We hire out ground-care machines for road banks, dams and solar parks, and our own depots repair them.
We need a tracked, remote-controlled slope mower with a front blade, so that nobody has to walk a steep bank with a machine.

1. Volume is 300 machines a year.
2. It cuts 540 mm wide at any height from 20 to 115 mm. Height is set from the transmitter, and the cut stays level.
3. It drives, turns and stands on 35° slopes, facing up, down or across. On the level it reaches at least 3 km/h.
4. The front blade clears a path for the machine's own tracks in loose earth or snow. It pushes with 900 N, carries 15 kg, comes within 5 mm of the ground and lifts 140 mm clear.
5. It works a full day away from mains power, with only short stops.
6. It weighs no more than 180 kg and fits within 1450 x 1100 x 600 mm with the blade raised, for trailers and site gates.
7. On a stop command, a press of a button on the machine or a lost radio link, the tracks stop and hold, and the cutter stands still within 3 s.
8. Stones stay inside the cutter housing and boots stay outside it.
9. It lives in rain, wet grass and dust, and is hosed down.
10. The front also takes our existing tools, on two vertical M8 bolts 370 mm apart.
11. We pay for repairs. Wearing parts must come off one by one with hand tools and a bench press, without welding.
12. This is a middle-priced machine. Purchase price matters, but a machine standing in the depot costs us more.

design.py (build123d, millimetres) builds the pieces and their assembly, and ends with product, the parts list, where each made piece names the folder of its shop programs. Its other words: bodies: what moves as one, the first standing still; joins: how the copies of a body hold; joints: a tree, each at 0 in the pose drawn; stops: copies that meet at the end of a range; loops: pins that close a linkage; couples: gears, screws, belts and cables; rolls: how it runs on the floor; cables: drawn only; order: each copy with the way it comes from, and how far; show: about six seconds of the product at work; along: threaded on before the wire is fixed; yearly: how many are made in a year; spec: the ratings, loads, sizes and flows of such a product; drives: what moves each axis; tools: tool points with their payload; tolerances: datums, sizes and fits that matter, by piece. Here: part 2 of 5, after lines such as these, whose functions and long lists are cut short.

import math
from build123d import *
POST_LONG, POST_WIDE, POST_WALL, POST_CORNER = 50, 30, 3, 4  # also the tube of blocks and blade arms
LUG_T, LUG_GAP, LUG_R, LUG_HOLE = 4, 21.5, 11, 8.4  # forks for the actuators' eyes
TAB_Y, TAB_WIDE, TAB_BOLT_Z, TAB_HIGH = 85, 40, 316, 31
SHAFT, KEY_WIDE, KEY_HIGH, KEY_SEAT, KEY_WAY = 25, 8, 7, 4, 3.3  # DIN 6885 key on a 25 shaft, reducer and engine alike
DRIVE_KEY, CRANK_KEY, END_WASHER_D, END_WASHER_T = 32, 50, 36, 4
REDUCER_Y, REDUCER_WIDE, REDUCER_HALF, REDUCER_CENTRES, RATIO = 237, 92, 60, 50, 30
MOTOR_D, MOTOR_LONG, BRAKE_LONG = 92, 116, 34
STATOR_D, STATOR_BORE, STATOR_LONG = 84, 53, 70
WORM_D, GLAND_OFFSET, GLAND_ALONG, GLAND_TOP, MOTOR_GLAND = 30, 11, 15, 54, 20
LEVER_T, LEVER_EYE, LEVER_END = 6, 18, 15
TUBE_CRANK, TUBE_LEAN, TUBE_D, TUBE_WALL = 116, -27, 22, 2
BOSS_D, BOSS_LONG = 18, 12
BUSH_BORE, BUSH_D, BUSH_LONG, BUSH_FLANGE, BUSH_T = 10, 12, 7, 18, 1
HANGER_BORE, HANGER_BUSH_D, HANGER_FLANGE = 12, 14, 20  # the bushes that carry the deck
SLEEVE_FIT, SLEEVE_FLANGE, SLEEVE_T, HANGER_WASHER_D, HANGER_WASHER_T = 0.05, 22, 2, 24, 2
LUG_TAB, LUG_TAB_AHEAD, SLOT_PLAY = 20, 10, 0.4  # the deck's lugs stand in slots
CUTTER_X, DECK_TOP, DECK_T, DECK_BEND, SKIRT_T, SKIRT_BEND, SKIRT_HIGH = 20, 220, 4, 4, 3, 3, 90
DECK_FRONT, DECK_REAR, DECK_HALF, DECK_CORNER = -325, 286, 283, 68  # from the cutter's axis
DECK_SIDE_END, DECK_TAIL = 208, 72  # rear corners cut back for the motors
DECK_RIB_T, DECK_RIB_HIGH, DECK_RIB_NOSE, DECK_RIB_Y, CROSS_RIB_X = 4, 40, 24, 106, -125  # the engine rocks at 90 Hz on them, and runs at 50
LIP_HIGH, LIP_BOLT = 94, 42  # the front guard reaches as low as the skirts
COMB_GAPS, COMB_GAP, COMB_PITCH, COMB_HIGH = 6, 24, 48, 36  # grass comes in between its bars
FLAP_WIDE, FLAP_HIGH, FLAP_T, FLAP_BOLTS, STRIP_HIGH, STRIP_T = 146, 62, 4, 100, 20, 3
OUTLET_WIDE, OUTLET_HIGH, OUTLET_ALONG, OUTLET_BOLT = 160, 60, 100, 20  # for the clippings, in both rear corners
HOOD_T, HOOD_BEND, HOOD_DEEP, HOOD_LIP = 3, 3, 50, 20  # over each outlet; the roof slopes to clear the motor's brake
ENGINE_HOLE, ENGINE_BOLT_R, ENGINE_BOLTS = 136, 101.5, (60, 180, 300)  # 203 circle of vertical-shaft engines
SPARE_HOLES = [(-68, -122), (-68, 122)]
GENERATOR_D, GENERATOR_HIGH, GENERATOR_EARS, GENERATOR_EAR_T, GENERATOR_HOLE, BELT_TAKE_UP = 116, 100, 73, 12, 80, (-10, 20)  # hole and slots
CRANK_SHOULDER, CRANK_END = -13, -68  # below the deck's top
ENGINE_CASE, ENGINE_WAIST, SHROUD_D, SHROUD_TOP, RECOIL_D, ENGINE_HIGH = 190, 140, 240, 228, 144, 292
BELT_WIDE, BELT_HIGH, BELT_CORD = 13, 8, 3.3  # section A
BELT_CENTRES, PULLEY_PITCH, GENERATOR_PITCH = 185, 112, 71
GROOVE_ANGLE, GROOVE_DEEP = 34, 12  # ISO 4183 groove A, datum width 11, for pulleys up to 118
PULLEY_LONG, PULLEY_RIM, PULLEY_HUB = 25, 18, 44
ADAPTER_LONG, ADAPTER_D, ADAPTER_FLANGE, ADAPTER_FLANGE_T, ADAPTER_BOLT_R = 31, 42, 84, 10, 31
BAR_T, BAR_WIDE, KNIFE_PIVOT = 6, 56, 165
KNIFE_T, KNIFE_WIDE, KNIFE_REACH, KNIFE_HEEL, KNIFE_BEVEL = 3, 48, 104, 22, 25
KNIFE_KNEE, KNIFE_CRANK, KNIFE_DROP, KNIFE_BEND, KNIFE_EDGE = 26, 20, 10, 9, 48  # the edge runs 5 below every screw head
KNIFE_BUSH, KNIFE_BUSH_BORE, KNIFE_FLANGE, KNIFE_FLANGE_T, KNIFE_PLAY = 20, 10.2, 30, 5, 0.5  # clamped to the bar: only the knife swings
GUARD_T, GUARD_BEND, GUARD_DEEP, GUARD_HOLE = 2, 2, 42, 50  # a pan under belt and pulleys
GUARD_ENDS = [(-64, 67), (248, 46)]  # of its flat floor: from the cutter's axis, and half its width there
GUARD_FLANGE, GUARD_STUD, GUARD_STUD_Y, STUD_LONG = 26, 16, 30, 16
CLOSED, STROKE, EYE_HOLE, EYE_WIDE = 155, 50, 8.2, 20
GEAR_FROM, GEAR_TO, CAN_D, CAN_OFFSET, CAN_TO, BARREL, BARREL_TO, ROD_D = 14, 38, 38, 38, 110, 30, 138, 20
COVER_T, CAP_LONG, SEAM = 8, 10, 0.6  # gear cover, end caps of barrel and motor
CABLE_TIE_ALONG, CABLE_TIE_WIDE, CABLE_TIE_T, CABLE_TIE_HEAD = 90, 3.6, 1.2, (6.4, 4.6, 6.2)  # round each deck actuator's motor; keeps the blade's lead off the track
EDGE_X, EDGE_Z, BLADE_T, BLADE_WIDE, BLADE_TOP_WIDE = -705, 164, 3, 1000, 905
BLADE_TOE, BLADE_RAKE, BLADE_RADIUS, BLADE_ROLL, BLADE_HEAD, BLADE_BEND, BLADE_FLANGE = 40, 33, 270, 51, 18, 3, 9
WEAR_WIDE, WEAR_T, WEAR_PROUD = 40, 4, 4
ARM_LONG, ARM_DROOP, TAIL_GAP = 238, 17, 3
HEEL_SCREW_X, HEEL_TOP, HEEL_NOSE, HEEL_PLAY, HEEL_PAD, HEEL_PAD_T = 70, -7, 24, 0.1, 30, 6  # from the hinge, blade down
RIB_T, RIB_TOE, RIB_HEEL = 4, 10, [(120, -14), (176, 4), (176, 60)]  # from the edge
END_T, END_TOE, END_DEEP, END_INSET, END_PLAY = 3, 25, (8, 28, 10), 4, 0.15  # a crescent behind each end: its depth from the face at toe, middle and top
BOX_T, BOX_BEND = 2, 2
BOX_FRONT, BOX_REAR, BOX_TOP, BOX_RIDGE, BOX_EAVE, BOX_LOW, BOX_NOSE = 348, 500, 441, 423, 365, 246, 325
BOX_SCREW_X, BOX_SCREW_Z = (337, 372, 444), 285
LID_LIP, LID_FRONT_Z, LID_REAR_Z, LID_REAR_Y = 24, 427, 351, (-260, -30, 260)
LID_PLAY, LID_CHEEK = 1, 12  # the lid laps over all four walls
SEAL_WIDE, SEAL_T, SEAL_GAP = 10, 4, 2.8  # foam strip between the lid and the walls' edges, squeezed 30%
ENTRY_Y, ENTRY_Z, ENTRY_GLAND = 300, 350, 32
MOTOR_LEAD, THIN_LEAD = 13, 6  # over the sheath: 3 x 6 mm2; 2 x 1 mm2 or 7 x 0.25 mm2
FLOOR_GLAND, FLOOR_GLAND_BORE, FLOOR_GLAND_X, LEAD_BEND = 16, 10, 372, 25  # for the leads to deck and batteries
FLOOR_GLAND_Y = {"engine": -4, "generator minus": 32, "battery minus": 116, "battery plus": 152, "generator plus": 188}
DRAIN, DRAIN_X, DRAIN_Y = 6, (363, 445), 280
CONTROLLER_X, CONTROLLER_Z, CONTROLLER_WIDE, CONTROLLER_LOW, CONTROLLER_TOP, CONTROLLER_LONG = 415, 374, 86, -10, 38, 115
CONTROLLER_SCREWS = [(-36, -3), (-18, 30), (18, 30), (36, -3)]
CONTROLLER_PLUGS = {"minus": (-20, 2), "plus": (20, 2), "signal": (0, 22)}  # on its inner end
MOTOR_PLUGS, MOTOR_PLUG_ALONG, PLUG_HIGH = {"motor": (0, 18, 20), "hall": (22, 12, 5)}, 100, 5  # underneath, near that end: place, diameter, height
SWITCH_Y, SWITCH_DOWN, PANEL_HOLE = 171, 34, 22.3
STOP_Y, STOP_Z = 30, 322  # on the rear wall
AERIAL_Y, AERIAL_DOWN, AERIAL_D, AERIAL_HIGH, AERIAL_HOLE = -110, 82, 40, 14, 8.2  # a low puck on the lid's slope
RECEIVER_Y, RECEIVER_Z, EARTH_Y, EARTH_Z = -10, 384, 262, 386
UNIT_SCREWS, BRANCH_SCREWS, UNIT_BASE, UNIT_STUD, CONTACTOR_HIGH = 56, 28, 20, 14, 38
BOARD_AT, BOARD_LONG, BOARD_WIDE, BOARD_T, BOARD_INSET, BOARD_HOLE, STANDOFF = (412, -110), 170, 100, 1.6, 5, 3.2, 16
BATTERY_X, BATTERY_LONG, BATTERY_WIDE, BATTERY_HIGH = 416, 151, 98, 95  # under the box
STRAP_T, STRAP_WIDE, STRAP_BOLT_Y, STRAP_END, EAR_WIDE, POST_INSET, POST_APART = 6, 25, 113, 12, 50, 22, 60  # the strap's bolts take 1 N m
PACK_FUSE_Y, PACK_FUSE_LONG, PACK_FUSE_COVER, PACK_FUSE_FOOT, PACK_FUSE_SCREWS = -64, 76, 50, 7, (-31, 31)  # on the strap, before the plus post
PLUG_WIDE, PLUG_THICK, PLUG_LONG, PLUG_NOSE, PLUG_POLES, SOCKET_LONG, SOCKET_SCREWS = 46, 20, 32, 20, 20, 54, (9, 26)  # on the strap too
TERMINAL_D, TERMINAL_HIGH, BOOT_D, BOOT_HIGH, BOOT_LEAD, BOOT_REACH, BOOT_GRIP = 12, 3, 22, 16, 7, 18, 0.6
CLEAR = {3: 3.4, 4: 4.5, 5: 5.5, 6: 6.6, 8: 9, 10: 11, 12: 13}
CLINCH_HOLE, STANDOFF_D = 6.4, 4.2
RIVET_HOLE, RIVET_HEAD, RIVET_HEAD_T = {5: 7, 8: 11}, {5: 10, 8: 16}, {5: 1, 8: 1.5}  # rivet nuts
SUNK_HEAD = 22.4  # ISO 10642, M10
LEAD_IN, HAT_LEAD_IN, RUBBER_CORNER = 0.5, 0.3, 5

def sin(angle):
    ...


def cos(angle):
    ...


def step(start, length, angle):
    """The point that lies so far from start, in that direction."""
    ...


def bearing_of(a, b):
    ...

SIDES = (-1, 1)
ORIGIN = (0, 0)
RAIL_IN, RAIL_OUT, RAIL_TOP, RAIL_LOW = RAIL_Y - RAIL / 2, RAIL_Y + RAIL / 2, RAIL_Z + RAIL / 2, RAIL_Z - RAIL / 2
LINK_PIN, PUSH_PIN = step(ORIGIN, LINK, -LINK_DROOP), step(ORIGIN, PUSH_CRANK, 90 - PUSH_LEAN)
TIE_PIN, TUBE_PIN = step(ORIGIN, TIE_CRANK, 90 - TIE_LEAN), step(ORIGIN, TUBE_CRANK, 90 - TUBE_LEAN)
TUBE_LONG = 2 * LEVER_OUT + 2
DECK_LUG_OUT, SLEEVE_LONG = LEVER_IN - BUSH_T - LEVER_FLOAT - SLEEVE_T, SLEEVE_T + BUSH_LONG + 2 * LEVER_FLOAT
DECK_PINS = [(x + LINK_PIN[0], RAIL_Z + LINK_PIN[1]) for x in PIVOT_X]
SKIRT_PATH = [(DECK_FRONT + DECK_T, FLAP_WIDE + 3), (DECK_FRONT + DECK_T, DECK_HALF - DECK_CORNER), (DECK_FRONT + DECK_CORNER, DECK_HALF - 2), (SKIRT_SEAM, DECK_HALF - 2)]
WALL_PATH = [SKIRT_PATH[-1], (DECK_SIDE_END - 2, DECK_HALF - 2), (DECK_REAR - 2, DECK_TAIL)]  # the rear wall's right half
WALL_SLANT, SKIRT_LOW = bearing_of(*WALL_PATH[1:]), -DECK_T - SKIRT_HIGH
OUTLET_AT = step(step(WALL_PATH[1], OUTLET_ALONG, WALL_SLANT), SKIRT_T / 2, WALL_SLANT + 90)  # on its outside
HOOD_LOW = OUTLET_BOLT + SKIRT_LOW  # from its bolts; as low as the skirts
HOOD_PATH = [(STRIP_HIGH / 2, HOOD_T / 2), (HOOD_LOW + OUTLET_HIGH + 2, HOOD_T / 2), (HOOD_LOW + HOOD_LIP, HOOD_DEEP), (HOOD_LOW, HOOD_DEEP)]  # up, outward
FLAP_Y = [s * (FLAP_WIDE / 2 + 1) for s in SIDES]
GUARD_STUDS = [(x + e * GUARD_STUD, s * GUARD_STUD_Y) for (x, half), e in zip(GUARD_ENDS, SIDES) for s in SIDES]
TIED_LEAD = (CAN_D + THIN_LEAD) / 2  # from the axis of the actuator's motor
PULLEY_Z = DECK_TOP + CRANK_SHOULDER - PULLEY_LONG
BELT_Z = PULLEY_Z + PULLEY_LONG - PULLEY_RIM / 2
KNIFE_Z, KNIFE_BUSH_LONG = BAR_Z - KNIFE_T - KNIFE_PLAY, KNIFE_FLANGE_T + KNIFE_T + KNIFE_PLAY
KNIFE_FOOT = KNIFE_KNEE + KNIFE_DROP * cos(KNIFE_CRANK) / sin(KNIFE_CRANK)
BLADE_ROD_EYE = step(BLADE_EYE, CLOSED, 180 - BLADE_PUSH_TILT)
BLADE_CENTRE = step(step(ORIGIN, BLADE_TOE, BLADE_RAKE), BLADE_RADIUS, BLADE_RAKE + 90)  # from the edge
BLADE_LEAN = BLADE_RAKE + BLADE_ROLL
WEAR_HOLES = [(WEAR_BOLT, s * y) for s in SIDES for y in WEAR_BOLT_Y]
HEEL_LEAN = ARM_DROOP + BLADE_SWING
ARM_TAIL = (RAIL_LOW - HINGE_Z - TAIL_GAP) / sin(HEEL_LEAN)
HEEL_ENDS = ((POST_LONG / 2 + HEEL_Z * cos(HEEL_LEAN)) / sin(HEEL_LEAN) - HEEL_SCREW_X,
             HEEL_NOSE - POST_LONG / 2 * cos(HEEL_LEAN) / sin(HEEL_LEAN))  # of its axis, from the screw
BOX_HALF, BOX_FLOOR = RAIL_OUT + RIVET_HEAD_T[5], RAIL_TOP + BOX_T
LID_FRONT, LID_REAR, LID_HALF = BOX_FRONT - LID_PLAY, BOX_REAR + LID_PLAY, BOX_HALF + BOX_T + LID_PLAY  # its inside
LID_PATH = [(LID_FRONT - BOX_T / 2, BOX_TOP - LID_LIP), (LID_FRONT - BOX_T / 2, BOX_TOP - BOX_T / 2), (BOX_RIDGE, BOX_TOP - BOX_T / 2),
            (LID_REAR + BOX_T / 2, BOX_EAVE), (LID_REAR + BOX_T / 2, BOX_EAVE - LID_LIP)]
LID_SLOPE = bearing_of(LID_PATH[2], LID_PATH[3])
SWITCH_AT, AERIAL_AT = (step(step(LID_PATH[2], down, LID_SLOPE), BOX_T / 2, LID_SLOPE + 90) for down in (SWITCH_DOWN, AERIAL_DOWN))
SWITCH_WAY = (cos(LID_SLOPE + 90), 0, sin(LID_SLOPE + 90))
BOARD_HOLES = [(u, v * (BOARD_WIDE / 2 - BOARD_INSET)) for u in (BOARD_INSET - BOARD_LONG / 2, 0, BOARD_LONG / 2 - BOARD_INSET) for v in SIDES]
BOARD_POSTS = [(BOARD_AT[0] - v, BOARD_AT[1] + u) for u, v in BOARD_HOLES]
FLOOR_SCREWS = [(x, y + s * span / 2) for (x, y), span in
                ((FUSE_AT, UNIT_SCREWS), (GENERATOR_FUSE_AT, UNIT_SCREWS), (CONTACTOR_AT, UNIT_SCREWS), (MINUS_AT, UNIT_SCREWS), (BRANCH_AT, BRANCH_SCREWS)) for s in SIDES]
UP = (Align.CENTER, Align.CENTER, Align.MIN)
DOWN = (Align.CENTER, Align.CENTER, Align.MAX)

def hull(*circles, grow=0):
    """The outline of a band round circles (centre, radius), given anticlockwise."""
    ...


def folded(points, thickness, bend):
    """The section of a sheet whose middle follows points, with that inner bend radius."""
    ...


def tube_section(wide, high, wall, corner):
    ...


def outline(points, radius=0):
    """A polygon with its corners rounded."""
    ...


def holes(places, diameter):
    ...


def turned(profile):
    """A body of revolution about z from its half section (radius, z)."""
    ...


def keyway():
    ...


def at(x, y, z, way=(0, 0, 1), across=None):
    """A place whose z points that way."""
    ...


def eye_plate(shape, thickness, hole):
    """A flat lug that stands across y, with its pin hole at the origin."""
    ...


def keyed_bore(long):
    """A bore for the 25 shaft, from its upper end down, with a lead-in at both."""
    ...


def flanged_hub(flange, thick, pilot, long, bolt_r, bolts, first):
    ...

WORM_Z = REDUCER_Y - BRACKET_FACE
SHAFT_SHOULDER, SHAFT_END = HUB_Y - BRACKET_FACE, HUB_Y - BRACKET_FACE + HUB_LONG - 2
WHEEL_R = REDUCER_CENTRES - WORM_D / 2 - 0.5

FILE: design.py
def make_reducer_output():
    with BuildPart() as output:
        with Locations((0, 0, SHAFT_SHOULDER)):
            Cylinder(15, SHAFT_SHOULDER - WORM_Z + 35, align=DOWN)
            Cylinder(SHAFT / 2, SHAFT_END - SHAFT_SHOULDER, align=UP)
        chamfer(output.edges().group_by(Axis.Z)[-1], 1)
        with Locations((0, 0, WORM_Z)):
            Cylinder(WHEEL_R, 26)  # worm wheel
        with Locations((0, 0, SHAFT_END)):
            Cylinder(8 / 2, 22, align=DOWN, mode=Mode.SUBTRACT)  # M8
        with BuildSketch(Plane.YZ.offset(SHAFT / 2 - KEY_SEAT)):
            with Locations((0, (SHAFT_SHOULDER + SHAFT_END) / 2)):
                SlotOverall(DRIVE_KEY, KEY_WIDE, rotation=90)
        extrude(amount=KEY_HIGH, mode=Mode.SUBTRACT)
    return output.part


def make_motor_housing():
    """Along z, from the reducer's end face forward."""
    with BuildPart() as housing:
        Cylinder(MOTOR_D / 2, MOTOR_LONG, align=UP)
        chamfer(housing.edges().filter_by(GeomType.CIRCLE), 3)
        with Locations((0, 0, 12)):
            Cylinder(STATOR_D / 2, MOTOR_LONG - 24, align=UP, mode=Mode.SUBTRACT)
        Cylinder(7.55, MOTOR_LONG, align=UP, mode=Mode.SUBTRACT)
    return housing.part


def make_motor_stator():
    with BuildPart() as stator:
        with BuildSketch(Plane.XY.offset((MOTOR_LONG - STATOR_LONG) / 2)):
            Circle(STATOR_D / 2)
            Circle(STATOR_BORE / 2, mode=Mode.SUBTRACT)
        extrude(amount=STATOR_LONG)
    return stator.part


def make_motor_rotor():
    with BuildPart() as rotor:
        with Locations((0, 0, 9 - 2 * REDUCER_HALF)):
            Cylinder(7.5, 2 * REDUCER_HALF + MOTOR_LONG + 11, align=UP)
        with Locations((0, 0, -REDUCER_HALF)):
            Cylinder(WORM_D / 2, 50)  # worm
        with Locations((0, 0, MOTOR_LONG / 2)):
            Cylinder(STATOR_BORE / 2 - 0.5, STATOR_LONG)  # magnets
        with Locations((0, 0, MOTOR_LONG + 4)):
            Cylinder(30, 5, align=UP)  # brake disc
    return rotor.part


def make_motor_brake():
    with BuildPart() as brake:
        with Locations((0, 0, MOTOR_LONG)):
            Cylinder(MOTOR_D / 2 - 4, BRAKE_LONG, align=UP)
            fillet(brake.edges().group_by(Axis.Z)[-1], 8)
            Cylinder(31, 9.3, align=UP, mode=Mode.SUBTRACT)
            Cylinder(9, 22, align=UP, mode=Mode.SUBTRACT)
        with Locations(*(at(s * GLAND_OFFSET, 10 - GLAND_TOP, MOTOR_LONG + GLAND_ALONG, (0, -1, 0)) for s in SIDES)):
            Cylinder(MOTOR_GLAND / 2, 20)  # glands of the power and the signal lead
    return brake.part


# ================================================================ deck and its lift
def lever(*cranks):
    """A bell crank about its pivot: the arm that carries the deck, and an upright crank round the given eyes."""
    with BuildSketch() as shape:
        add(hull((ORIGIN, LEVER_EYE), (LINK_PIN, LEVER_END)))
        add(hull((ORIGIN, LEVER_EYE), *cranks))
        add(holes([ORIGIN], BUSH_D), mode=Mode.SUBTRACT)
        add(holes([LINK_PIN], HANGER_BUSH_D), mode=Mode.SUBTRACT)
        add(holes([TIE_PIN], 8.2), mode=Mode.SUBTRACT)
    return shape.sketch


def make_front_lever():
    with BuildPart() as front:
        with BuildSketch(Plane.XZ):
            add(lever((TIE_PIN, 13), (TUBE_PIN, TUBE_D / 2 + 6)))
            add(holes([PUSH_PIN], LUG_HOLE), mode=Mode.SUBTRACT)
            add(holes([TUBE_PIN], TUBE_D + 0.4), mode=Mode.SUBTRACT)
        extrude(amount=LEVER_T / 2, both=True)
    return front.part


def make_rear_lever():
    with BuildPart() as rear:
        with BuildSketch(Plane.XZ):
            add(lever((TIE_PIN, 13)))
        extrude(amount=LEVER_T / 2, both=True)
    return rear.part


def make_lift_tube():
    with BuildPart() as tube:
        Cylinder(TUBE_D / 2, TUBE_LONG)
        Cylinder(TUBE_D / 2 - TUBE_WALL, TUBE_LONG, mode=Mode.SUBTRACT)
    return tube.part


def make_lever_boss():
    r, bore = BOSS_D / 2, EYE_HOLE / 2
    with BuildPart() as boss:
        add(turned([(bore, 0), (r, 0), (r, BOSS_LONG - LEAD_IN), (r - LEAD_IN, BOSS_LONG), (bore, BOSS_LONG)]))
    return boss.part


def top_hat(bore, barrel, flange, thick, long):
    """A flanged sleeve that a bolt clamps; what it carries turns on its barrel."""
    with BuildPart() as sleeve:
        add(turned([(bore / 2, 0), (flange / 2, 0), (flange / 2, thick), (barrel / 2, thick), (barrel / 2, long - HAT_LEAD_IN),
                    (barrel / 2 - HAT_LEAD_IN, long), (bore / 2, long)]))
    return sleeve.part


def make_hanger_sleeve():
    return top_hat(EYE_HOLE, HANGER_BORE - SLEEVE_FIT, SLEEVE_FLANGE, SLEEVE_T, SLEEVE_LONG)


def make_deck_top():
    """About the cutter's axis on the upper face; the front guard is folded down, and its lower edge is a comb."""
    front, middle, lip = DECK_FRONT + 3 * DECK_T, -DECK_T / 2, FLAP_WIDE + 2
    half = [(front, lip + DECK_T), (DECK_FRONT + 2, lip + DECK_T), (DECK_FRONT + 2, DECK_HALF - DECK_CORNER + 1), (DECK_FRONT + DECK_CORNER - 1, DECK_HALF),
            (DECK_SIDE_END, DECK_HALF), (DECK_REAR, DECK_TAIL + 1)]
    with BuildPart() as top:
        with BuildSketch():
            add(outline(half + [(x, -y) for x, y in reversed(half)]))
            Circle(ENGINE_HOLE / 2, mode=Mode.SUBTRACT)
            add(holes([step(ORIGIN, ENGINE_BOLT_R, a) for a in ENGINE_BOLTS] + SPARE_HOLES, CLEAR[8]), mode=Mode.SUBTRACT)
            add(holes([(BELT_CENTRES, 0)], GENERATOR_HOLE), mode=Mode.SUBTRACT)
            add(holes(GUARD_STUDS, 5), mode=Mode.SUBTRACT)  # for flush M5 studs
            with Locations(*((BELT_CENTRES + sum(BELT_TAKE_UP) / 2, s * GENERATOR_EARS) for s in SIDES)):
                SlotCenterToCenter(BELT_TAKE_UP[1] - BELT_TAKE_UP[0], CLEAR[8], mode=Mode.SUBTRACT)
            with Locations(*((x - LUG_TAB_AHEAD - CUTTER_X, s * (DECK_LUG_OUT - LUG_T / 2)) for s in SIDES for x, z in DECK_PINS)):
                Rectangle(LUG_TAB + SLOT_PLAY, LUG_T + SLOT_PLAY, mode=Mode.SUBTRACT)
        extrude(amount=-DECK_T)
        with BuildSketch(Plane.XZ):
            add(folded([(front, middle), (DECK_FRONT + DECK_T / 2, middle), (DECK_FRONT + DECK_T / 2, -LIP_HIGH)], DECK_T, DECK_BEND))
        extrude(amount=lip, both=True)
        with Locations(*(at(DECK_FRONT, y + s * FLAP_BOLTS / 2, -LIP_BOLT, (-1, 0, 0)) for y in FLAP_Y for s in SIDES)):
            Cylinder(CLEAR[6] / 2, DECK_T, align=DOWN, mode=Mode.SUBTRACT)
        with BuildSketch(Plane.YZ.offset(DECK_FRONT)):
            with Locations((0, -LIP_HIGH)):
                with GridLocations(COMB_PITCH, 0, COMB_GAPS, 1):
                    SlotOverall(2 * COMB_HIGH, COMB_GAP, rotation=90)
        extrude(amount=DECK_T, mode=Mode.SUBTRACT)
    return top.part


def make_deck_skirt():
    """The wall on one side of the cutter; turned over, it is the other."""
    with BuildPart() as skirt:
        with BuildSketch():
            add(folded(SKIRT_PATH, SKIRT_T, SKIRT_BEND))
        extrude(amount=SKIRT_HIGH / 2, both=True)
    return skirt.part


def outlet(side, z):
    """A place on the outside of the rear wall, in the middle of an outlet: x along the wall, y up."""
    normal = (cos(WALL_SLANT + 90), side * sin(WALL_SLANT + 90), 0)
    return at(OUTLET_AT[0], side * OUTLET_AT[1], z, normal, (-normal[1], normal[0], 0))


def make_deck_rear_wall():
    """About the cutter's axis on the deck's top."""
    with BuildPart() as wall:
        with BuildSketch(Plane.XY.offset(-DECK_T)):
            add(folded(WALL_PATH + [(x, -y) for x, y in reversed(WALL_PATH)], SKIRT_T, SKIRT_BEND))
        extrude(amount=-SKIRT_HIGH)
        with BuildSketch(*(outlet(s, SKIRT_LOW) for s in SIDES)):
            RectangleRounded(OUTLET_WIDE, 2 * OUTLET_HIGH, 10)
            add(holes([(s * FLAP_BOLTS / 2, -OUTLET_BOLT - SKIRT_LOW) for s in SIDES], CLEAR[6]))
        extrude(amount=-SKIRT_T, mode=Mode.SUBTRACT)
    return wall.part


def make_deck_rib():
    """Runs under the deck beside the feet of engine and generator, from the front guard to the rear wall; it is halved into the cross rib."""
    front, bend = DECK_FRONT + DECK_T, DECK_BEND + 2
    x, y = step(WALL_PATH[2], SKIRT_T / 2, WALL_SLANT - 90)
    rear = x + (DECK_RIB_Y + DECK_RIB_T / 2 - y) * cos(WALL_SLANT) / sin(WALL_SLANT)
    with BuildPart() as rib:
        with BuildSketch(Plane.XZ):
            add(outline([(front + bend, 0), (front, -bend), (front, -DECK_RIB_NOSE), (CROSS_RIB_X - DECK_RIB_HIGH, -DECK_RIB_HIGH), (rear, -DECK_RIB_HIGH), (rear, 0)]))
            with Locations((CROSS_RIB_X, -DECK_RIB_HIGH)):
                Rectangle(DECK_RIB_T + SLOT_PLAY, DECK_RIB_HIGH, mode=Mode.SUBTRACT)
        extrude(amount=DECK_RIB_T / 2, both=True)
    return rib.part


def make_deck_cross_rib():
    """From skirt to skirt, ahead of the engine."""
    with BuildPart() as rib:
        with BuildSketch(Plane.YZ):
            Rectangle(2 * SKIRT_PATH[-1][1] - SKIRT_T, DECK_RIB_HIGH, align=(Align.CENTER, Align.MAX))
            with GridLocations(2 * DECK_RIB_Y, 0, 2, 1):
                Rectangle(DECK_RIB_T + SLOT_PLAY, DECK_RIB_HIGH + SLOT_PLAY, mode=Mode.SUBTRACT)
        extrude(amount=DECK_RIB_T / 2, both=True)
    return rib.part


def make_deck_lug():
    foot = DECK_TOP - DECK_PINS[0][1]
    with BuildSketch() as shape:
        add(hull((ORIGIN, 13), ((-34, foot + 1), 1), ((12, foot + 1), 1)))
        with Locations((-LUG_TAB_AHEAD, foot)):
            Rectangle(LUG_TAB, 2 * (DECK_T - 1))
    return eye_plate(shape.sketch, LUG_T, LUG_HOLE)


def rubber_flap(wide, high):
    with BuildPart() as flap:
        with BuildSketch():
            with Locations((0, STRIP_HIGH / 2)):
                RectangleRounded(wide, high, RUBBER_CORNER, align=(Align.CENTER, Align.MAX))
            add(holes([(s * FLAP_BOLTS / 2, 0) for s in SIDES], CLEAR[6]), mode=Mode.SUBTRACT)
        extrude(amount=FLAP_T)
    return flap.part


def make_flap():
    """Hangs behind the comb: grass lifts it, and stones press it against the bars."""
    return rubber_flap(FLAP_WIDE, FLAP_HIGH)


def make_outlet_hood():
    """Covers its outlet from outside, and turns clippings and stones down; about the middle of its bolts."""
    with BuildPart() as hood:
        with BuildSketch(Plane.YZ):
            add(folded(HOOD_PATH, HOOD_T, HOOD_BEND))
        extrude(amount=OUTLET_WIDE / 2, both=True)
        with Locations(*((s * FLAP_BOLTS / 2, 0, 0) for s in SIDES)):
            Cylinder(CLEAR[6] / 2, 3 * HOOD_T, mode=Mode.SUBTRACT)
    return hood.part


def make_hood_cheek():
    """Closes each end of a hood."""
    with BuildPart() as cheek:
        with BuildSketch(Plane.YZ):
            add(outline(HOOD_PATH[1:] + [(HOOD_LOW, HOOD_T / 2)]))
        extrude(amount=HOOD_T / 2, both=True)
    return cheek.part


def make_flap_strip():
    with BuildPart() as strip:
        with BuildSketch():
            RectangleRounded(FLAP_WIDE, STRIP_HIGH, 3)
            add(holes([(s * FLAP_BOLTS / 2, 0) for s in SIDES], CLEAR[6]), mode=Mode.SUBTRACT)
        extrude(amount=STRIP_T)
    return strip.part


# ================================================================ cutter and belt drive
def v_groove(pitch, middle):
    """The rim of a pulley for an A belt, upward."""
    r, mouth = pitch / 2 + BELT_CORD, BELT_WIDE / 2
    floor = mouth - GROOVE_DEEP * math.tan(math.radians(GROOVE_ANGLE / 2))
    return [(r, middle - PULLEY_RIM / 2), (r, middle - mouth), (r - GROOVE_DEEP, middle - floor), (r - GROOVE_DEEP, middle + floor), (r, middle + mouth), (r, middle + PULLEY_RIM / 2)]


def make_engine_pulley():
    with BuildPart() as pulley:
        add(turned(keyed_bore(PULLEY_LONG) + [(PULLEY_HUB / 2, 0), (PULLEY_HUB / 2, PULLEY_LONG - PULLEY_RIM)] + v_groove(PULLEY_PITCH, BELT_Z - PULLEY_Z)))
        with BuildSketch():
            add(keyway())
        extrude(amount=PULLEY_LONG, mode=Mode.SUBTRACT)
    return pulley.part


def make_cutter_adapter():
    return flanged_hub(ADAPTER_FLANGE, ADAPTER_FLANGE_T, ADAPTER_D, ADAPTER_LONG, ADAPTER_BOLT_R, 2, 0)


def make_cutter_bar():
    with BuildPart() as bar:
        with BuildSketch():
            RectangleRounded(2 * (KNIFE_PIVOT + KNIFE_HEEL), BAR_WIDE, 15)
            Circle(10.5 / 2, mode=Mode.SUBTRACT)
            add(holes([(s * ADAPTER_BOLT_R, 0) for s in SIDES], CLEAR[8]), mode=Mode.SUBTRACT)
            add(holes([(s * KNIFE_PIVOT, 0) for s in SIDES], 10.5), mode=Mode.SUBTRACT)
        extrude(amount=BAR_T)
    return bar.part


def make_knife():
    """Swings on the bar, and is cranked down to its edge. That leads at -y, as the cutter turns clockwise from above."""
    edge, run, t = -KNIFE_WIDE / 2, KNIFE_T / math.tan(math.radians(KNIFE_BEVEL)), KNIFE_T / 2
    with BuildPart() as knife:
        with BuildSketch(Plane.XZ):
            add(folded([(-KNIFE_HEEL, t), (KNIFE_KNEE, t), (KNIFE_FOOT, t - KNIFE_DROP), (KNIFE_REACH, t - KNIFE_DROP)], KNIFE_T, KNIFE_BEND))
        extrude(amount=KNIFE_WIDE / 2, both=True)
        upright = knife.edges().filter_by(Axis.Z).group_by(Axis.X)
        fillet(upright[0] + upright[-1], 2)
        Cylinder((KNIFE_BUSH + KNIFE_PLAY) / 2, KNIFE_T, align=UP, mode=Mode.SUBTRACT)
        with BuildSketch(Plane.YZ.offset(KNIFE_REACH)):
            with Locations((edge, -KNIFE_DROP)):
                add(outline([(0, 0), (run, KNIFE_T), (0, KNIFE_T)]))
        extrude(amount=-KNIFE_EDGE, mode=Mode.SUBTRACT)
    return knife.part


def make_knife_bush():
    """Its hard flange shields the screw's sunk head."""
    with BuildPart() as bush:
        add(top_hat(KNIFE_BUSH_BORE, KNIFE_BUSH, KNIFE_FLANGE, KNIFE_FLANGE_T, KNIFE_BUSH_LONG))
        Cone(SUNK_HEAD / 2, 0, SUNK_HEAD / 2, align=UP, mode=Mode.SUBTRACT)
    return bush.part


def make_belt_guard():
    """About the cutter's axis on the deck's underside. It tapers, so that a spanner reaches the generator's bolts; its open corners drain it."""
    floor, wall, relief = GUARD_T / 2 - GUARD_DEEP, GUARD_BEND + GUARD_T / 2, 2 * GUARD_T
    taper, side = bearing_of(*GUARD_ENDS), math.dist(*GUARD_ENDS)
    with BuildPart() as guard:
        with BuildSketch(Plane.XY.offset(-GUARD_DEEP)):
            add(outline(GUARD_ENDS + [(x, -half) for x, half in reversed(GUARD_ENDS)]))
            Circle(GUARD_HOLE / 2, mode=Mode.SUBTRACT)
        extrude(amount=GUARD_T)
        for (x, half), e in zip(GUARD_ENDS, SIDES):
            with BuildSketch(Plane.XZ):
                add(folded([(x - e * relief, floor), (x + e * wall, floor), (x + e * wall, -GUARD_T / 2), (x + e * GUARD_FLANGE, -GUARD_T / 2)], GUARD_T, GUARD_BEND))
            extrude(amount=half - relief, both=True)
        for s in SIDES:
            x, y = step(GUARD_ENDS[0], side / 2, taper)
            with BuildSketch(Plane((x, s * y, 0), x_dir=(-sin(taper), s * cos(taper), 0), z_dir=(s * cos(taper), sin(taper), 0))):
                add(folded([(-relief, floor), (wall, floor), (wall, -1)], GUARD_T, GUARD_BEND))
            extrude(amount=side / 2 - relief, both=True)
        with BuildSketch():
            add(holes(GUARD_STUDS, CLEAR[5]))
        extrude(amount=-GUARD_T, mode=Mode.SUBTRACT)
    return guard.part


def make_v_belt():
    pulleys = ((ORIGIN, PULLEY_PITCH / 2), ((BELT_CENTRES, 0), GENERATOR_PITCH / 2))
    inner, narrow = BELT_CORD - BELT_HIGH, BELT_WIDE / 2 - BELT_HIGH * math.tan(math.radians(GROOVE_ANGLE / 2))  # the flanks as they lie in the grooves, all round
    with BuildPart() as belt:
        with BuildSketch(Plane((-PULLEY_PITCH / 2, 0, 0), x_dir=(1, 0, 0), z_dir=(0, -1, 0))):
            add(outline([(-BELT_CORD, -BELT_WIDE / 2), (-inner, -narrow), (-inner, narrow), (-BELT_CORD, BELT_WIDE / 2)]))
        sweep(path=hull(*pulleys).face().outer_wire())
    return belt.part


# ================================================================ engine and generator (bought), about their axes on the deck's top
CYLINDER_Z, CYLINDER_END = 82, 222


def make_engine_block():
    with BuildPart() as block:
        Cylinder(ENGINE_CASE / 2, ENGINE_WAIST, align=UP)
        fillet(block.edges().group_by(Axis.Z)[-1], 12)
        with BuildSketch():
            Circle(ENGINE_CASE / 2 + 6)
            add(holes([step(ORIGIN, ENGINE_BOLT_R, a) for a in ENGINE_BOLTS], 26))
        extrude(amount=26)  # sump with its feet
        Cylinder(40, 10, align=DOWN)
        with Locations(at(0, 0, CYLINDER_Z, (0, 1, 0))):
            Cylinder(42, CYLINDER_END, align=UP)
        for y in range(104, CYLINDER_END - 5, 12):  # cooling fins
            with BuildSketch(Plane.XZ.offset(-y)):
                with Locations((0, CYLINDER_Z)):
                    RectangleRounded(108, 108, 18)
            extrude(amount=-4)
        with BuildSketch(Plane.XZ.offset(-CYLINDER_END)):
            with Locations((0, CYLINDER_Z)):
                RectangleRounded(76, 84, 16)
        extrude(amount=-26, taper=10)  # rocker cover
        with Locations(at(0, 204, CYLINDER_Z, (1, 0, 0))):
            Cylinder(13, 124)  # inlet and exhaust ports
        with BuildSketch():
            add(holes([step(ORIGIN, ENGINE_BOLT_R, a) for a in ENGINE_BOLTS], 8))  # M8
        extrude(amount=22, mode=Mode.SUBTRACT)
        with Locations((0, 0, -10)):
            Cylinder(15.05, ENGINE_WAIST + 10, align=UP, mode=Mode.SUBTRACT)
    return block.part


def make_engine_shroud():
    with BuildPart() as shroud:
        with BuildSketch(Plane.XY.offset(ENGINE_WAIST)):
            add(hull((ORIGIN, SHROUD_D / 2), ((0, CYLINDER_END - 58), 58)))
        extrude(amount=SHROUD_TOP - ENGINE_WAIST)
        fillet(shroud.edges().group_by(Axis.Z)[-1], 28)
        with Locations((0, 0, SHROUD_TOP)):
            Cone(RECOIL_D / 2 + 8, RECOIL_D / 2 - 6, ENGINE_HIGH - SHROUD_TOP, align=UP)  # recoil starter
        fillet(shroud.edges().group_by(Axis.Z)[-1], 12)
        with Locations((0, 0, ENGINE_HIGH - 26)):
            with PolarLocations(RECOIL_D / 2, 18):
                Box(22, 8, 30, mode=Mode.SUBTRACT)  # cooling air goes in here
        with Locations(at(0, RECOIL_D / 2 - 10, SHROUD_TOP + 16, (0, 1, 0))):
            Cylinder(7, 40, align=UP)
        with Locations(at(0, RECOIL_D / 2 + 34, SHROUD_TOP + 16, (1, 0, 0))):
            Cylinder(10, 76)  # starter grip
        with Locations((0, 0, ENGINE_WAIST)):
            Cylinder(94, 66, align=UP, mode=Mode.SUBTRACT)  # room for the flywheel
    return shroud.part


def make_engine_tank():
    with BuildPart() as tank:
        with Locations((0, -128, ENGINE_WAIST)):
            Box(196, 116, 84, align=UP)
        fillet(tank.edges(), 20)
        with Locations((0, -154, ENGINE_WAIST + 84)):
            Cylinder(22, 18, align=UP)  # filler cap
        fillet(tank.edges().group_by(Axis.Z)[-1], 4)
        Cylinder(SHROUD_D / 2, 2 * SHROUD_TOP + 40, mode=Mode.SUBTRACT)
    return tank.part


def make_engine_silencer():
    with BuildPart() as silencer:
        with Locations((-92, 168, CYLINDER_Z)):
            Box(60, 130, 90)
        fillet(silencer.edges(), 14)
        with Locations((-122, 168, CYLINDER_Z)):
            with GridLocations(0, 16, 1, 6):
                Box(4, 7, 50, mode=Mode.SUBTRACT)  # slots in the heat guard
        with Locations(at(-120, 168, CYLINDER_Z - 30, (-1, 0, 0))):
            Cylinder(9, 14, align=UP)
            Cylinder(7, 14, align=UP, mode=Mode.SUBTRACT)  # tail pipe
    return silencer.part


def make_engine_air_cleaner():
    with BuildPart() as cleaner:
        with Locations((90, 176, CYLINDER_Z)):
            Box(56, 112, 104)
        fillet(cleaner.edges(), 12)
    return cleaner.part


STARTER_AT, STARTER_D, STARTER_LOW = step(ORIGIN, ENGINE_CASE / 2 + 24, -62), 60, 48
STARTER_TERMINAL = at(STARTER_AT[0] + STARTER_D / 2, STARTER_AT[1], 86, (1, 0, 0))
SOLENOID_AT, SOLENOID_D, SOLENOID_LOW = step(ORIGIN, ENGINE_CASE / 2 + 12, -28), 30, 96


def beside_crankcase(place, diameter, low):
    with BuildPart() as can:
        with Locations((*place, low)):
            Cylinder(diameter / 2, ENGINE_WAIST - low, align=UP)
        fillet(can.edges().group_by(Axis.Z)[0], diameter / 10)
        Cylinder(ENGINE_CASE / 2, ENGINE_WAIST, align=UP, mode=Mode.SUBTRACT)
    return can.part


def make_engine_starter():
    with BuildPart() as starter:
        add(beside_crankcase(STARTER_AT, STARTER_D, STARTER_LOW))
        with Locations(STARTER_TERMINAL):
            Cylinder(TERMINAL_D / 2, 2 * BOOT_LEAD)
    return starter.part


def make_engine_stop_solenoid():
    """While it has current it holds the flywheel's spring brake off; without, the brake closes and grounds the ignition."""
    return beside_crankcase(SOLENOID_AT, SOLENOID_D, SOLENOID_LOW)


def make_engine_crankshaft():
    with BuildPart() as crank:
        with Locations((0, 0, CRANK_SHOULDER)):
            Cylinder(15, ENGINE_WAIST + 20 - CRANK_SHOULDER, align=UP)
            Cylinder(SHAFT / 2, CRANK_SHOULDER - CRANK_END, align=DOWN)
        chamfer(crank.edges().group_by(Axis.Z)[0], 1)
        with Locations((0, 0, ENGINE_WAIST + 1)):
            Cylinder(88, 50, align=UP)  # flywheel and fan
        with Locations((0, 0, CRANK_END)):
            Cylinder(10 / 2, 32, align=UP, mode=Mode.SUBTRACT)  # M10
        with BuildSketch(Plane.YZ.offset(SHAFT / 2 - KEY_SEAT)):
            with Locations((0, (CRANK_SHOULDER + CRANK_END) / 2)):
                SlotOverall(CRANK_KEY, KEY_WIDE, rotation=90)
        extrude(amount=KEY_HIGH, mode=Mode.SUBTRACT)
    return crank.part


BAND_LOW, BAND_HIGH, GENERATOR_BODY = 36, 14, 78
GENERATOR_POSTS, GENERATOR_POST_D = [(s * 14, 16, GENERATOR_HIGH - 10) for s in SIDES], 10  # plus first


def make_generator_case():
    r = GENERATOR_D / 2
    with BuildPart() as case:
        add(turned([(8.55, 0), (r - 8, 0), (r, 10), (r, BAND_LOW), (r - 5, BAND_LOW), (r - 5, BAND_LOW + BAND_HIGH), (r, BAND_LOW + BAND_HIGH),
                    (r, GENERATOR_BODY - 8), (r - 8, GENERATOR_BODY), (r - 16, GENERATOR_BODY), (r - 20, GENERATOR_HIGH - 10), (0, GENERATOR_HIGH - 10),
                    (0, 68), (40, 68), (40, 14), (8.55, 14)]))
        with BuildSketch():
            SlotCenterToCenter(2 * GENERATOR_EARS, 26, rotation=90)
            add(holes([(0, s * GENERATOR_EARS) for s in SIDES], CLEAR[8]), mode=Mode.SUBTRACT)
            Circle(8.55, mode=Mode.SUBTRACT)
        extrude(amount=GENERATOR_EAR_T)
        with Locations((0, 0, 23), (0, 0, GENERATOR_BODY - 18)):
            with PolarLocations(r, 14):
                Box(8, 9, 12, mode=Mode.SUBTRACT)  # cooling slots
        with Locations(*GENERATOR_POSTS):
            Cylinder(GENERATOR_POST_D / 2, 12, align=UP)
    return case.part


def make_generator_stator():
    with BuildPart() as stator:
        with BuildSketch(Plane.XY.offset(BAND_LOW)):
            Circle(GENERATOR_D / 2 - 1)
            Circle(GENERATOR_D / 2 - 5, mode=Mode.SUBTRACT)
        extrude(amount=BAND_HIGH)
    return stator.part


def make_generator_rotor():
    groove = v_groove(GENERATOR_PITCH, BELT_Z - DECK_TOP)
    low, top = groove[0][1], groove[-1][1]
    with BuildPart() as rotor:
        add(turned([(0, low - 9), (11, low - 9), (11, low)] + groove + [(8.5, top), (8.5, 15), (39.5, 15), (39.5, 66), (0, 66)]))
    return rotor.part

# ================================================================ linear actuator (bought): rear eye at the origin, the rod points to -x
def make_actuator_housing():
    with BuildPart() as housing:
        with BuildSketch(Plane.YZ.offset(-GEAR_FROM)):
            with Locations((0, CAN_OFFSET / 2)):
                SlotCenterToCenter(CAN_OFFSET, CAN_D + 1, rotation=90)
        extrude(amount=GEAR_FROM - GEAR_TO)
        fillet(housing.edges().group_by(Axis.X)[-1], 3)
        with BuildSketch(Plane.YZ.offset(-GEAR_TO)):
            RectangleRounded(BARREL, BARREL, 7)
            with GridLocations(BARREL, 10, 2, 2):
                Circle(1.5, mode=Mode.SUBTRACT)  # flutes of the extrusion
        extrude(amount=GEAR_TO - BARREL_TO)
        with BuildSketch(Plane.YZ.offset(-BARREL_TO)):
            RectangleRounded(BARREL + 2 * SEAM, BARREL + 2 * SEAM, 7)
        extrude(amount=CAP_LONG)  # cap with the rod's wiper
        with Locations(at(-GEAR_TO, 0, CAN_OFFSET, (-1, 0, 0))):
            Cylinder(CAN_D / 2, CAN_TO - GEAR_TO, align=UP)
            Cylinder(7, CAN_TO - GEAR_TO + 3, align=UP)
        with BuildSketch(Plane.YZ.offset(CAP_LONG / 2 - CAN_TO)):
            with Locations((0, CAN_OFFSET)):
                Circle(CAN_D / 2 + SEAM)
                Circle(CAN_D / 2 - SEAM, mode=Mode.SUBTRACT)
        extrude(amount=SEAM, mode=Mode.SUBTRACT)  # seam of the motor's end cap
        with BuildSketch(Plane.YZ.offset(-GEAR_FROM - COVER_T)):
            with Locations((0, CAN_OFFSET / 2)):
                SlotCenterToCenter(CAN_OFFSET, CAN_D + 2, rotation=90)
                SlotCenterToCenter(CAN_OFFSET, CAN_D + 1 - 2 * SEAM, rotation=90, mode=Mode.SUBTRACT)
        extrude(amount=-SEAM, mode=Mode.SUBTRACT)  # seam of the gear cover
        with BuildSketch(Plane.YZ.offset(-GEAR_FROM)):
            with Locations((0, CAN_OFFSET / 2)):
                with GridLocations(26, CAN_OFFSET, 2, 2):
                    Circle(2.8)
                    Circle(2.2, mode=Mode.SUBTRACT)
        extrude(amount=-2, mode=Mode.SUBTRACT)  # the cover's four sunk screws
        with Locations(at(-GEAR_FROM, 0, CAN_OFFSET + 8, (1, 0, 0))):
            Cylinder(THIN_LEAD / 2 + 2.5, 6, align=UP)  # cable gland
        with BuildSketch(Plane.XZ):
            Circle(EYE_WIDE / 2)
            Rectangle(GEAR_FROM, EYE_WIDE, align=(Align.MAX, Align.CENTER))
            Circle(EYE_HOLE / 2, mode=Mode.SUBTRACT)
        extrude(amount=EYE_WIDE / 2, both=True)
        with Locations(at(-GEAR_TO, 0, 0, (-1, 0, 0))):
            Cylinder(ROD_D / 2 + 0.02, BARREL_TO, align=UP, mode=Mode.SUBTRACT)
    return housing.part


def make_actuator_rod():
    """About its own eye."""
    with BuildPart() as rod:
        with Locations(at(-9, 0, 0, (1, 0, 0))):
            Cylinder(ROD_D / 2, CLOSED - GEAR_TO + 9, align=UP)
        chamfer(rod.edges().group_by(Axis.X)[0], 2)
        Cylinder(EYE_HOLE / 2, 2 * ROD_D, rotation=(90, 0, 0), mode=Mode.SUBTRACT)
    return rod.part


def make_cable_tie():
    """Closed round the motor, about its axis, and the lead beside it."""
    bundle = ((ORIGIN, CAN_D / 2), ((TIED_LEAD, 0), THIN_LEAD / 2))
    with BuildPart() as tie:
        with BuildSketch():
            add(hull(*bundle, grow=CABLE_TIE_T))
            add(hull(*bundle), mode=Mode.SUBTRACT)
        extrude(amount=CABLE_TIE_WIDE / 2, both=True)
        with Locations((0, (CAN_D + CABLE_TIE_T) / 2)):
            Box(*CABLE_TIE_HEAD, align=(Align.CENTER, Align.MIN, Align.CENTER))
    return tie.part


# ================================================================ front blade, about the front of its lower edge
def on_blade(heading, behind=0):
    """The point of the rolled face where it rises at that angle, or so far behind it."""
    return step(BLADE_CENTRE, BLADE_RADIUS + behind, heading - 90)


BLADE_CROWN = step(on_blade(BLADE_LEAN), BLADE_HEAD, BLADE_LEAN)
BLADE_CHORD = bearing_of(ORIGIN, BLADE_CROWN)
BLADE_TAPER = bearing_of(ORIGIN, (math.dist(ORIGIN, BLADE_CROWN), (BLADE_WIDE - BLADE_TOP_WIDE) / 2))


def blade_taper():
    """The blade's outline, square to its chord: it narrows towards the top."""
    rise = math.dist(ORIGIN, BLADE_CROWN)
    half = lambda high: (BLADE_WIDE + (BLADE_TOP_WIDE - BLADE_WIDE) * high / rise) / 2
    with BuildPart(mode=Mode.PRIVATE) as taper:
        with BuildSketch(Plane((0, 0, 0), x_dir=(0, 1, 0), z_dir=(sin(BLADE_CHORD), 0, -cos(BLADE_CHORD)))):
            side = [(half(-20), -20), (half(rise - 4), rise - 4), (half(rise - 4), rise + 30)]
            add(outline(side + [(-y, high) for y, high in reversed(side)]))
        extrude(amount=80, both=True)
    return taper.part


def make_blade():
    axis = step(BLADE_CROWN, BLADE_T + BLADE_BEND, BLADE_LEAN - 90)  # of the bend to the top flange

    def skin(behind):
        r = BLADE_T + BLADE_BEND - behind
        tip = step(step(axis, r, BLADE_LEAN), BLADE_FLANGE, BLADE_LEAN - 90)
        return [step(ORIGIN, behind, BLADE_RAKE - 90), *(on_blade(BLADE_RAKE + BLADE_ROLL * f, behind) for f in (0, 0.5, 1)),
                *(step(axis, r, BLADE_LEAN + a) for a in (90, 45, 0)), tip]

    with BuildPart() as blade:
        with BuildSketch(Plane.XZ):
            with BuildLine():
                front, back = skin(0), skin(BLADE_T)
                for p in (front, back):
                    Line(p[0], p[1])
                    ThreePointArc(*p[1:4])
                    Line(p[3], p[4])
                    ThreePointArc(*p[4:7])
                    Line(p[6], p[7])
                Line(front[0], back[0])
                Line(front[-1], back[-1])
            make_face()
        extrude(amount=BLADE_WIDE / 2 + 5, both=True)
        add(blade_taper(), mode=Mode.INTERSECT)
        with Locations(*(Rot(0, -BLADE_RAKE, 0) * Pos(u, y, 0) for u, y in WEAR_HOLES)):
            Cylinder(CLEAR[8] / 2, 4 * BLADE_T, mode=Mode.SUBTRACT)
    return blade.part


def make_wear_strip():
    with BuildPart() as edge:
        with BuildSketch():
            add(outline([(-WEAR_PROUD, -BLADE_WIDE / 2), (WEAR_WIDE - WEAR_PROUD, 6 - BLADE_WIDE / 2), (WEAR_WIDE - WEAR_PROUD, BLADE_WIDE / 2 - 6), (-WEAR_PROUD, BLADE_WIDE / 2)], 2))
            add(holes(WEAR_HOLES, CLEAR[8]), mode=Mode.SUBTRACT)
        extrude(amount=WEAR_T)
    return edge.part


def make_blade_end_rib():
    """Stands on the blade's back along its slanted end: x runs up that end, y to the rear."""
    flat = lambda p: ((p[0] * cos(BLADE_CHORD) + p[1] * sin(BLADE_CHORD)) / cos(BLADE_TAPER), p[0] * sin(BLADE_CHORD) - p[1] * cos(BLADE_CHORD))
    toe, headings = step(ORIGIN, END_TOE, BLADE_RAKE), [BLADE_RAKE + BLADE_ROLL * f for f in (0, 0.5, 1)]
    seat = (BLADE_T + END_PLAY, BLADE_T, BLADE_T + END_PLAY)  # it stands square at the middle only
    face = [flat(p) for p in (step(toe, seat[0], BLADE_RAKE - 90), *map(on_blade, headings, seat))]
    back = [flat(p) for p in (step(toe, END_DEEP[0], BLADE_RAKE - 90), *map(on_blade, headings[1:], END_DEEP[1:]))]
    with BuildPart() as rib:
        with BuildSketch():
            with BuildLine():
                Polyline(back[0], *face[:2])
                ThreePointArc(*face[1:])
                Line(face[-1], back[-1])
                ThreePointArc(*back)
            make_face()
        extrude(amount=END_T / 2, both=True)
    return rib.part


def blade_room(origin):
    """All that lies before the blade's back, as seen from origin."""
    with BuildSketch(mode=Mode.PRIVATE) as room:
        with Locations(Location((EDGE_X + BLADE_CENTRE[0] - origin[0], EDGE_Z + BLADE_CENTRE[1] - origin[1]), BLADE_RAKE)):
            Circle(BLADE_RADIUS + BLADE_T)
            Rectangle(BLADE_TOE, BLADE_RADIUS + BLADE_T, align=(Align.MAX, Align.MAX))
    return room.sketch


def make_blade_rib():
    """A gusset beside the arm, from the toe up the blade's back."""
    toe = step(ORIGIN, RIB_TOE, BLADE_RAKE)
    with BuildPart() as rib:
        with BuildSketch(Plane.XZ):
            add(outline([step(toe, 30, BLADE_RAKE + 90), step(toe, 9, BLADE_RAKE - 90), *RIB_HEEL,
                         on_blade(BLADE_LEAN - 2, 14), on_blade(BLADE_LEAN - 2, -30)], 5))
            add(blade_room((EDGE_X, EDGE_Z)), mode=Mode.SUBTRACT)
        extrude(amount=RIB_T / 2, both=True)
    return rib.part


def make_blade_lug():
    with BuildSketch() as shape:
        add(hull((ORIGIN, LUG_R), ((-20, 24), 6), ((-46, -38), 6)))
        add(blade_room(BLADE_ROD_EYE), mode=Mode.SUBTRACT)
        fillet(shape.vertices().sort_by(Axis.X)[:2], 1)
    return eye_plate(shape.sketch, LUG_T, LUG_HOLE)


def make_blade_arm():
    """About its hinge; it points to -x, and its tail is cut on the slant to clear the rail."""
    with BuildPart() as arm:
        with BuildSketch(Plane.YZ.offset(-ARM_LONG)):
            add(tube_section(POST_WIDE, POST_LONG, POST_WALL, POST_CORNER))
        extrude(amount=ARM_LONG + ARM_TAIL + POST_LONG)
        split(bisect_by=Plane((ARM_TAIL, 0, 0), z_dir=(sin(HEEL_LEAN), 0, cos(HEEL_LEAN))), keep=Keep.BOTTOM)
        Cylinder(BUSH_D / 2, POST_WIDE, rotation=(90, 0, 0), mode=Mode.SUBTRACT)
    return arm.part


def make_blade_heel():
    """A stub of the arm's tube, welded under its tail; it lies level when the blade is down. The stop screw stands on z."""
    with BuildPart() as heel:
        with BuildSketch(Plane.YZ):
            add(tube_section(POST_WIDE, POST_LONG, POST_WALL, POST_CORNER))
        extrude(amount=HEEL_SCREW_X + POST_LONG, both=True)
        for x, keep in zip(HEEL_ENDS, (Keep.TOP, Keep.BOTTOM)):
            split(bisect_by=Plane((x, 0, 0), z_dir=(sin(HEEL_LEAN), 0, -cos(HEEL_LEAN))), keep=keep)
        Cylinder(RIVET_HOLE[8] / 2, POST_LONG, align=UP, mode=Mode.SUBTRACT)
    return heel.part


# ================================================================ rear box, about its front lower edge
def boxed(points):
    return [(x - BOX_FRONT, z - RAIL_TOP) for x, z in points]


def under_lid(gap, front, rear):
    """The line that runs so far beneath the lid's top and slope, from one x to another."""
    ridge = step(LID_PATH[2], (BOX_T / 2 + gap) / cos(LID_SLOPE / 2), LID_SLOPE / 2 - 90)
    return boxed([(front, ridge[1]), ridge, step(ridge, (rear - ridge[0]) / cos(LID_SLOPE), LID_SLOPE)])


def make_box_tray():
    t, deep, rim = BOX_T / 2, BOX_REAR - BOX_FRONT, under_lid(SEAL_GAP, BOX_FRONT, BOX_REAR - BOX_T / 2)
    with BuildPart() as tray:
        with BuildSketch(Plane.XZ):
            add(folded([(t, rim[0][1]), (t, t), (deep - t, t), (deep - t, rim[-1][1])], BOX_T, BOX_BEND))
        extrude(amount=BOX_HALF, both=True)
        with BuildSketch(Plane((0, 0, -RAIL_TOP), x_dir=(0, 1, 0), z_dir=(1, 0, 0))):  # front wall
            add(holes([(s * ENTRY_Y, ENTRY_Z) for s in SIDES], ENTRY_GLAND + 0.2))
            add(holes([(s * TAB_Y, TAB_BOLT_Z) for s in SIDES], CLINCH_HOLE))
            add(holes([(RECEIVER_Y, LID_FRONT_Z)], RIVET_HOLE[5]))
            add(holes([(RECEIVER_Y, RECEIVER_Z), (EARTH_Y, EARTH_Z)], CLEAR[5]))
        extrude(amount=BOX_T, mode=Mode.SUBTRACT)
        with BuildSketch(Plane((deep, 0, -RAIL_TOP), x_dir=(0, 1, 0), z_dir=(1, 0, 0))):  # rear wall
            add(holes([(y, LID_REAR_Z) for y in LID_REAR_Y], RIVET_HOLE[5]))
            add(holes([(STOP_Y, STOP_Z)], PANEL_HOLE))
        extrude(amount=-BOX_T, mode=Mode.SUBTRACT)
        with BuildSketch(Plane((-BOX_FRONT, 0, 0))):  # floor
            add(holes([(FLOOR_GLAND_X, y) for y in FLOOR_GLAND_Y.values()], FLOOR_GLAND + 0.2))
            add(holes(FLOOR_SCREWS, CLEAR[5]))
            add(holes([(x, s * DRAIN_Y) for x in DRAIN_X for s in SIDES], DRAIN))
            add(holes(BOARD_POSTS, STANDOFF_D))
        extrude(amount=BOX_T, mode=Mode.SUBTRACT)
    return tray.part


def make_box_side():
    skirt = [(BOX_REAR, RAIL_TOP), (BOX_REAR - 10, BOX_LOW), (BOX_NOSE, BOX_LOW), (BOX_NOSE, RAIL_TOP), (BOX_FRONT, RAIL_TOP + 4)]
    with BuildPart() as side:
        with BuildSketch(Plane.XZ):
            add(outline(under_lid(SEAL_GAP, BOX_FRONT, BOX_REAR) + boxed(skirt), 1))
            add(holes(boxed([(x, BOX_SCREW_Z) for x in BOX_SCREW_X]), CLEAR[5]), mode=Mode.SUBTRACT)
            add(holes(boxed([(CONTROLLER_X + u, CONTROLLER_Z + v) for u, v in CONTROLLER_SCREWS]), CLEAR[5]), mode=Mode.SUBTRACT)
        extrude(amount=BOX_T / 2, both=True)
    return side.part


def make_box_lid():
    with BuildPart() as lid:
        with BuildSketch(Plane.XZ):
            add(folded(boxed(LID_PATH), BOX_T, BOX_BEND))
        extrude(amount=LID_HALF, both=True)
        with Locations(at(LID_FRONT - BOX_FRONT, RECEIVER_Y, LID_FRONT_Z - RAIL_TOP, (-1, 0, 0)),
                       *(at(LID_REAR - BOX_FRONT, y, LID_REAR_Z - RAIL_TOP, (1, 0, 0)) for y in LID_REAR_Y)):
            Cylinder(CLEAR[5] / 2, BOX_T, align=UP, mode=Mode.SUBTRACT)
        for (x, z), y, diameter in ((SWITCH_AT, SWITCH_Y, PANEL_HOLE), (AERIAL_AT, AERIAL_Y, AERIAL_HOLE)):
            with Locations(at(x - BOX_FRONT, y, z - RAIL_TOP, SWITCH_WAY)):
                Cylinder(diameter / 2, 3 * BOX_T, mode=Mode.SUBTRACT)
    return lid.part


def make_lid_cheek():
    """Closes each end of the lid, and laps down over the box's side."""
    front, rear = LID_FRONT - BOX_T, LID_REAR + BOX_T
    with BuildPart() as cheek:
        with BuildSketch(Plane.XZ):
            add(outline(under_lid(-BOX_T, front, rear) + under_lid(LID_CHEEK, front, rear)[::-1], BOX_BEND + BOX_T))
        extrude(amount=BOX_T / 2, both=True)
    return cheek.part


def make_lid_seal():
    """Foam strip, stuck all round the lid's inside; the walls' edges press into it."""
    with BuildPart() as seal:
        with BuildSketch(Plane.XZ):
            add(outline(under_lid(0, LID_FRONT, LID_REAR) + under_lid(SEAL_T, LID_FRONT, LID_REAR)[::-1]))
            add(folded(boxed(LID_PATH), BOX_T, BOX_BEND), mode=Mode.SUBTRACT)
        extrude(amount=LID_HALF, both=True)
        with Locations(((BOX_REAR - BOX_FRONT) / 2, 0, 0)):
            Box(LID_REAR - LID_FRONT - 2 * SEAL_WIDE, 2 * (LID_HALF - SEAL_WIDE), BOX_TOP - RAIL_TOP, align=UP, mode=Mode.SUBTRACT)
    return seal.part


def make_control_board():
    with BuildPart() as board:
        with BuildSketch():
            Rectangle(BOARD_LONG, BOARD_WIDE)
            add(holes(BOARD_HOLES, BOARD_HOLE), mode=Mode.SUBTRACT)
        extrude(amount=BOARD_T)
    return board.part


# ================================================================ electric units (bought)
def make_controller():
    """A ribbed case that stands on its end plate, along z."""
    w, low, top = CONTROLLER_WIDE / 2, CONTROLLER_LOW, CONTROLLER_TOP
    with BuildPart() as case:
        with BuildSketch():
            add(outline([(-w, low), (w, low), (w, top - 22), (w - 20, top), (20 - w, top), (-w, top - 22)], 3))
        extrude(amount=CONTROLLER_LONG)
        with BuildSketch():
            with Locations((0, low)):
                with GridLocations(9, 0, 7, 1):
                    Rectangle(5, 14)  # cooling ribs
        extrude(amount=MOTOR_PLUG_ALONG - 15, mode=Mode.SUBTRACT)
        with BuildSketch():
            add(holes(CONTROLLER_SCREWS, 5))  # M5
        extrude(amount=12, mode=Mode.SUBTRACT)
        with Locations(*((u, v, CONTROLLER_LONG) for u, v in CONTROLLER_PLUGS.values())):
            Cylinder(7, PLUG_HIGH, align=UP)
        for u, diameter, high in MOTOR_PLUGS.values():
            with Locations(at(u, low, MOTOR_PLUG_ALONG, (0, -1, 0))):
                Cylinder(diameter / 2, high, align=UP)
    return case.part


def make_battery():
    with BuildPart() as battery:
        Box(BATTERY_LONG, BATTERY_WIDE, BATTERY_HIGH, align=UP)
        fillet(battery.edges().filter_by(Axis.Z), 4)
        with Locations(*((BATTERY_LONG / 2 - POST_INSET, s * POST_APART / 2, BATTERY_HIGH) for s in SIDES)):
            Cylinder(TERMINAL_D / 2, TERMINAL_HIGH, align=UP)
    return battery.part


def make_boot(post, ways):
    """A rubber cap over a post with its lugs and screw; it has a sleeve in each of those directions."""
    with BuildPart() as boot:
        Cylinder(BOOT_D / 2, BOOT_HIGH, align=UP)
        fillet(boot.edges().group_by(Axis.Z)[-1], 2)
        with Locations(*(at(0, 0, BOOT_LEAD, (cos(a), sin(a), 0), (0, 0, 1)) for a in ways)):
            Cylinder(6, BOOT_REACH, align=UP)
        with Locations(*(at(0, 0, BOOT_LEAD, (cos(a), sin(a), 0), (0, 0, 1)) for a in ways)):
            Cylinder(4, BOOT_REACH, align=UP, mode=Mode.SUBTRACT)
        Cylinder(post / 2 - BOOT_GRIP, BOOT_HIGH - 2, align=UP, mode=Mode.SUBTRACT)
    return boot.part


def make_main_fuse():
    """A holder whose cover shuts in the link and both its studs."""
    with BuildPart() as holder:
        with BuildSketch():
            RectangleRounded(STRAP_WIDE, PACK_FUSE_LONG, 6)
            add(holes([(0, v) for v in PACK_FUSE_SCREWS], CLEAR[5]), mode=Mode.SUBTRACT)
        extrude(amount=PACK_FUSE_FOOT)
        Box(STRAP_WIDE, PACK_FUSE_COVER, PLUG_THICK, align=UP)
        fillet(holder.edges().group_by(Axis.Z)[-1], 3)
    return holder.part


def plug_nose():
    """Its section; one cut corner keys it."""
    w, low, top = PLUG_WIDE / 2 - 3, 3, PLUG_THICK - 3
    return outline([(-w, low), (w, low), (w, top - 5), (w - 5, top), (-w, top)])


def make_battery_socket():
    """Along y; its contacts lie sunk beyond a finger's reach."""
    with BuildPart() as case:
        Box(PLUG_WIDE, SOCKET_LONG, PLUG_THICK, align=(Align.CENTER, Align.MIN, Align.MIN))
        fillet(case.edges().filter_by(Axis.Y), 2)
        with BuildSketch(Plane.XZ.offset(-SOCKET_LONG)):
            add(plug_nose())
        extrude(amount=PLUG_NOSE, mode=Mode.SUBTRACT)
        with BuildSketch():
            add(holes([(0, y) for y in SOCKET_SCREWS], CLEAR[5]))
        extrude(amount=PLUG_THICK, mode=Mode.SUBTRACT)
    return case.part


def make_battery_plug():
    """About the socket's mouth."""
    with BuildPart() as plug:
        with Locations((0, PLUG_LONG / 2, PLUG_THICK / 2)):
            Box(PLUG_WIDE, PLUG_LONG, PLUG_THICK - 2)
        fillet(plug.edges().filter_by(Axis.Y), 2)
        with BuildSketch(Plane.XZ):
            add(plug_nose())
        extrude(amount=PLUG_NOSE)
    return plug.part


def stud_block(wide, long, studs, diameter, screws):
    """An insulating base along y with its studs, tapped M5 from below."""
    with BuildPart(mode=Mode.PRIVATE) as block:
        Box(wide, long, UNIT_BASE, align=UP)
        fillet(block.edges().filter_by(Axis.Z), 5)
        with Locations(*((u, v, UNIT_BASE) for u, v in studs)):
            Cylinder(diameter / 2, UNIT_STUD, align=UP)
        with Locations(*((0, s * screws / 2, 0) for s in SIDES)):
            Cylinder(5 / 2, 12, align=UP, mode=Mode.SUBTRACT)
    return block.part


def make_fuse_holder(studs):
    """A fuse link lies between each two studs."""
    with BuildPart() as holder:
        add(stud_block(28, studs[-1] - studs[0] + 26, [(0, v) for v in studs], 8, UNIT_SCREWS))
        with Locations(*((0, (a + b) / 2, UNIT_BASE) for a, b in zip(studs, studs[1:]))):
            Box(16, 22, 7, align=UP)
    return holder.part
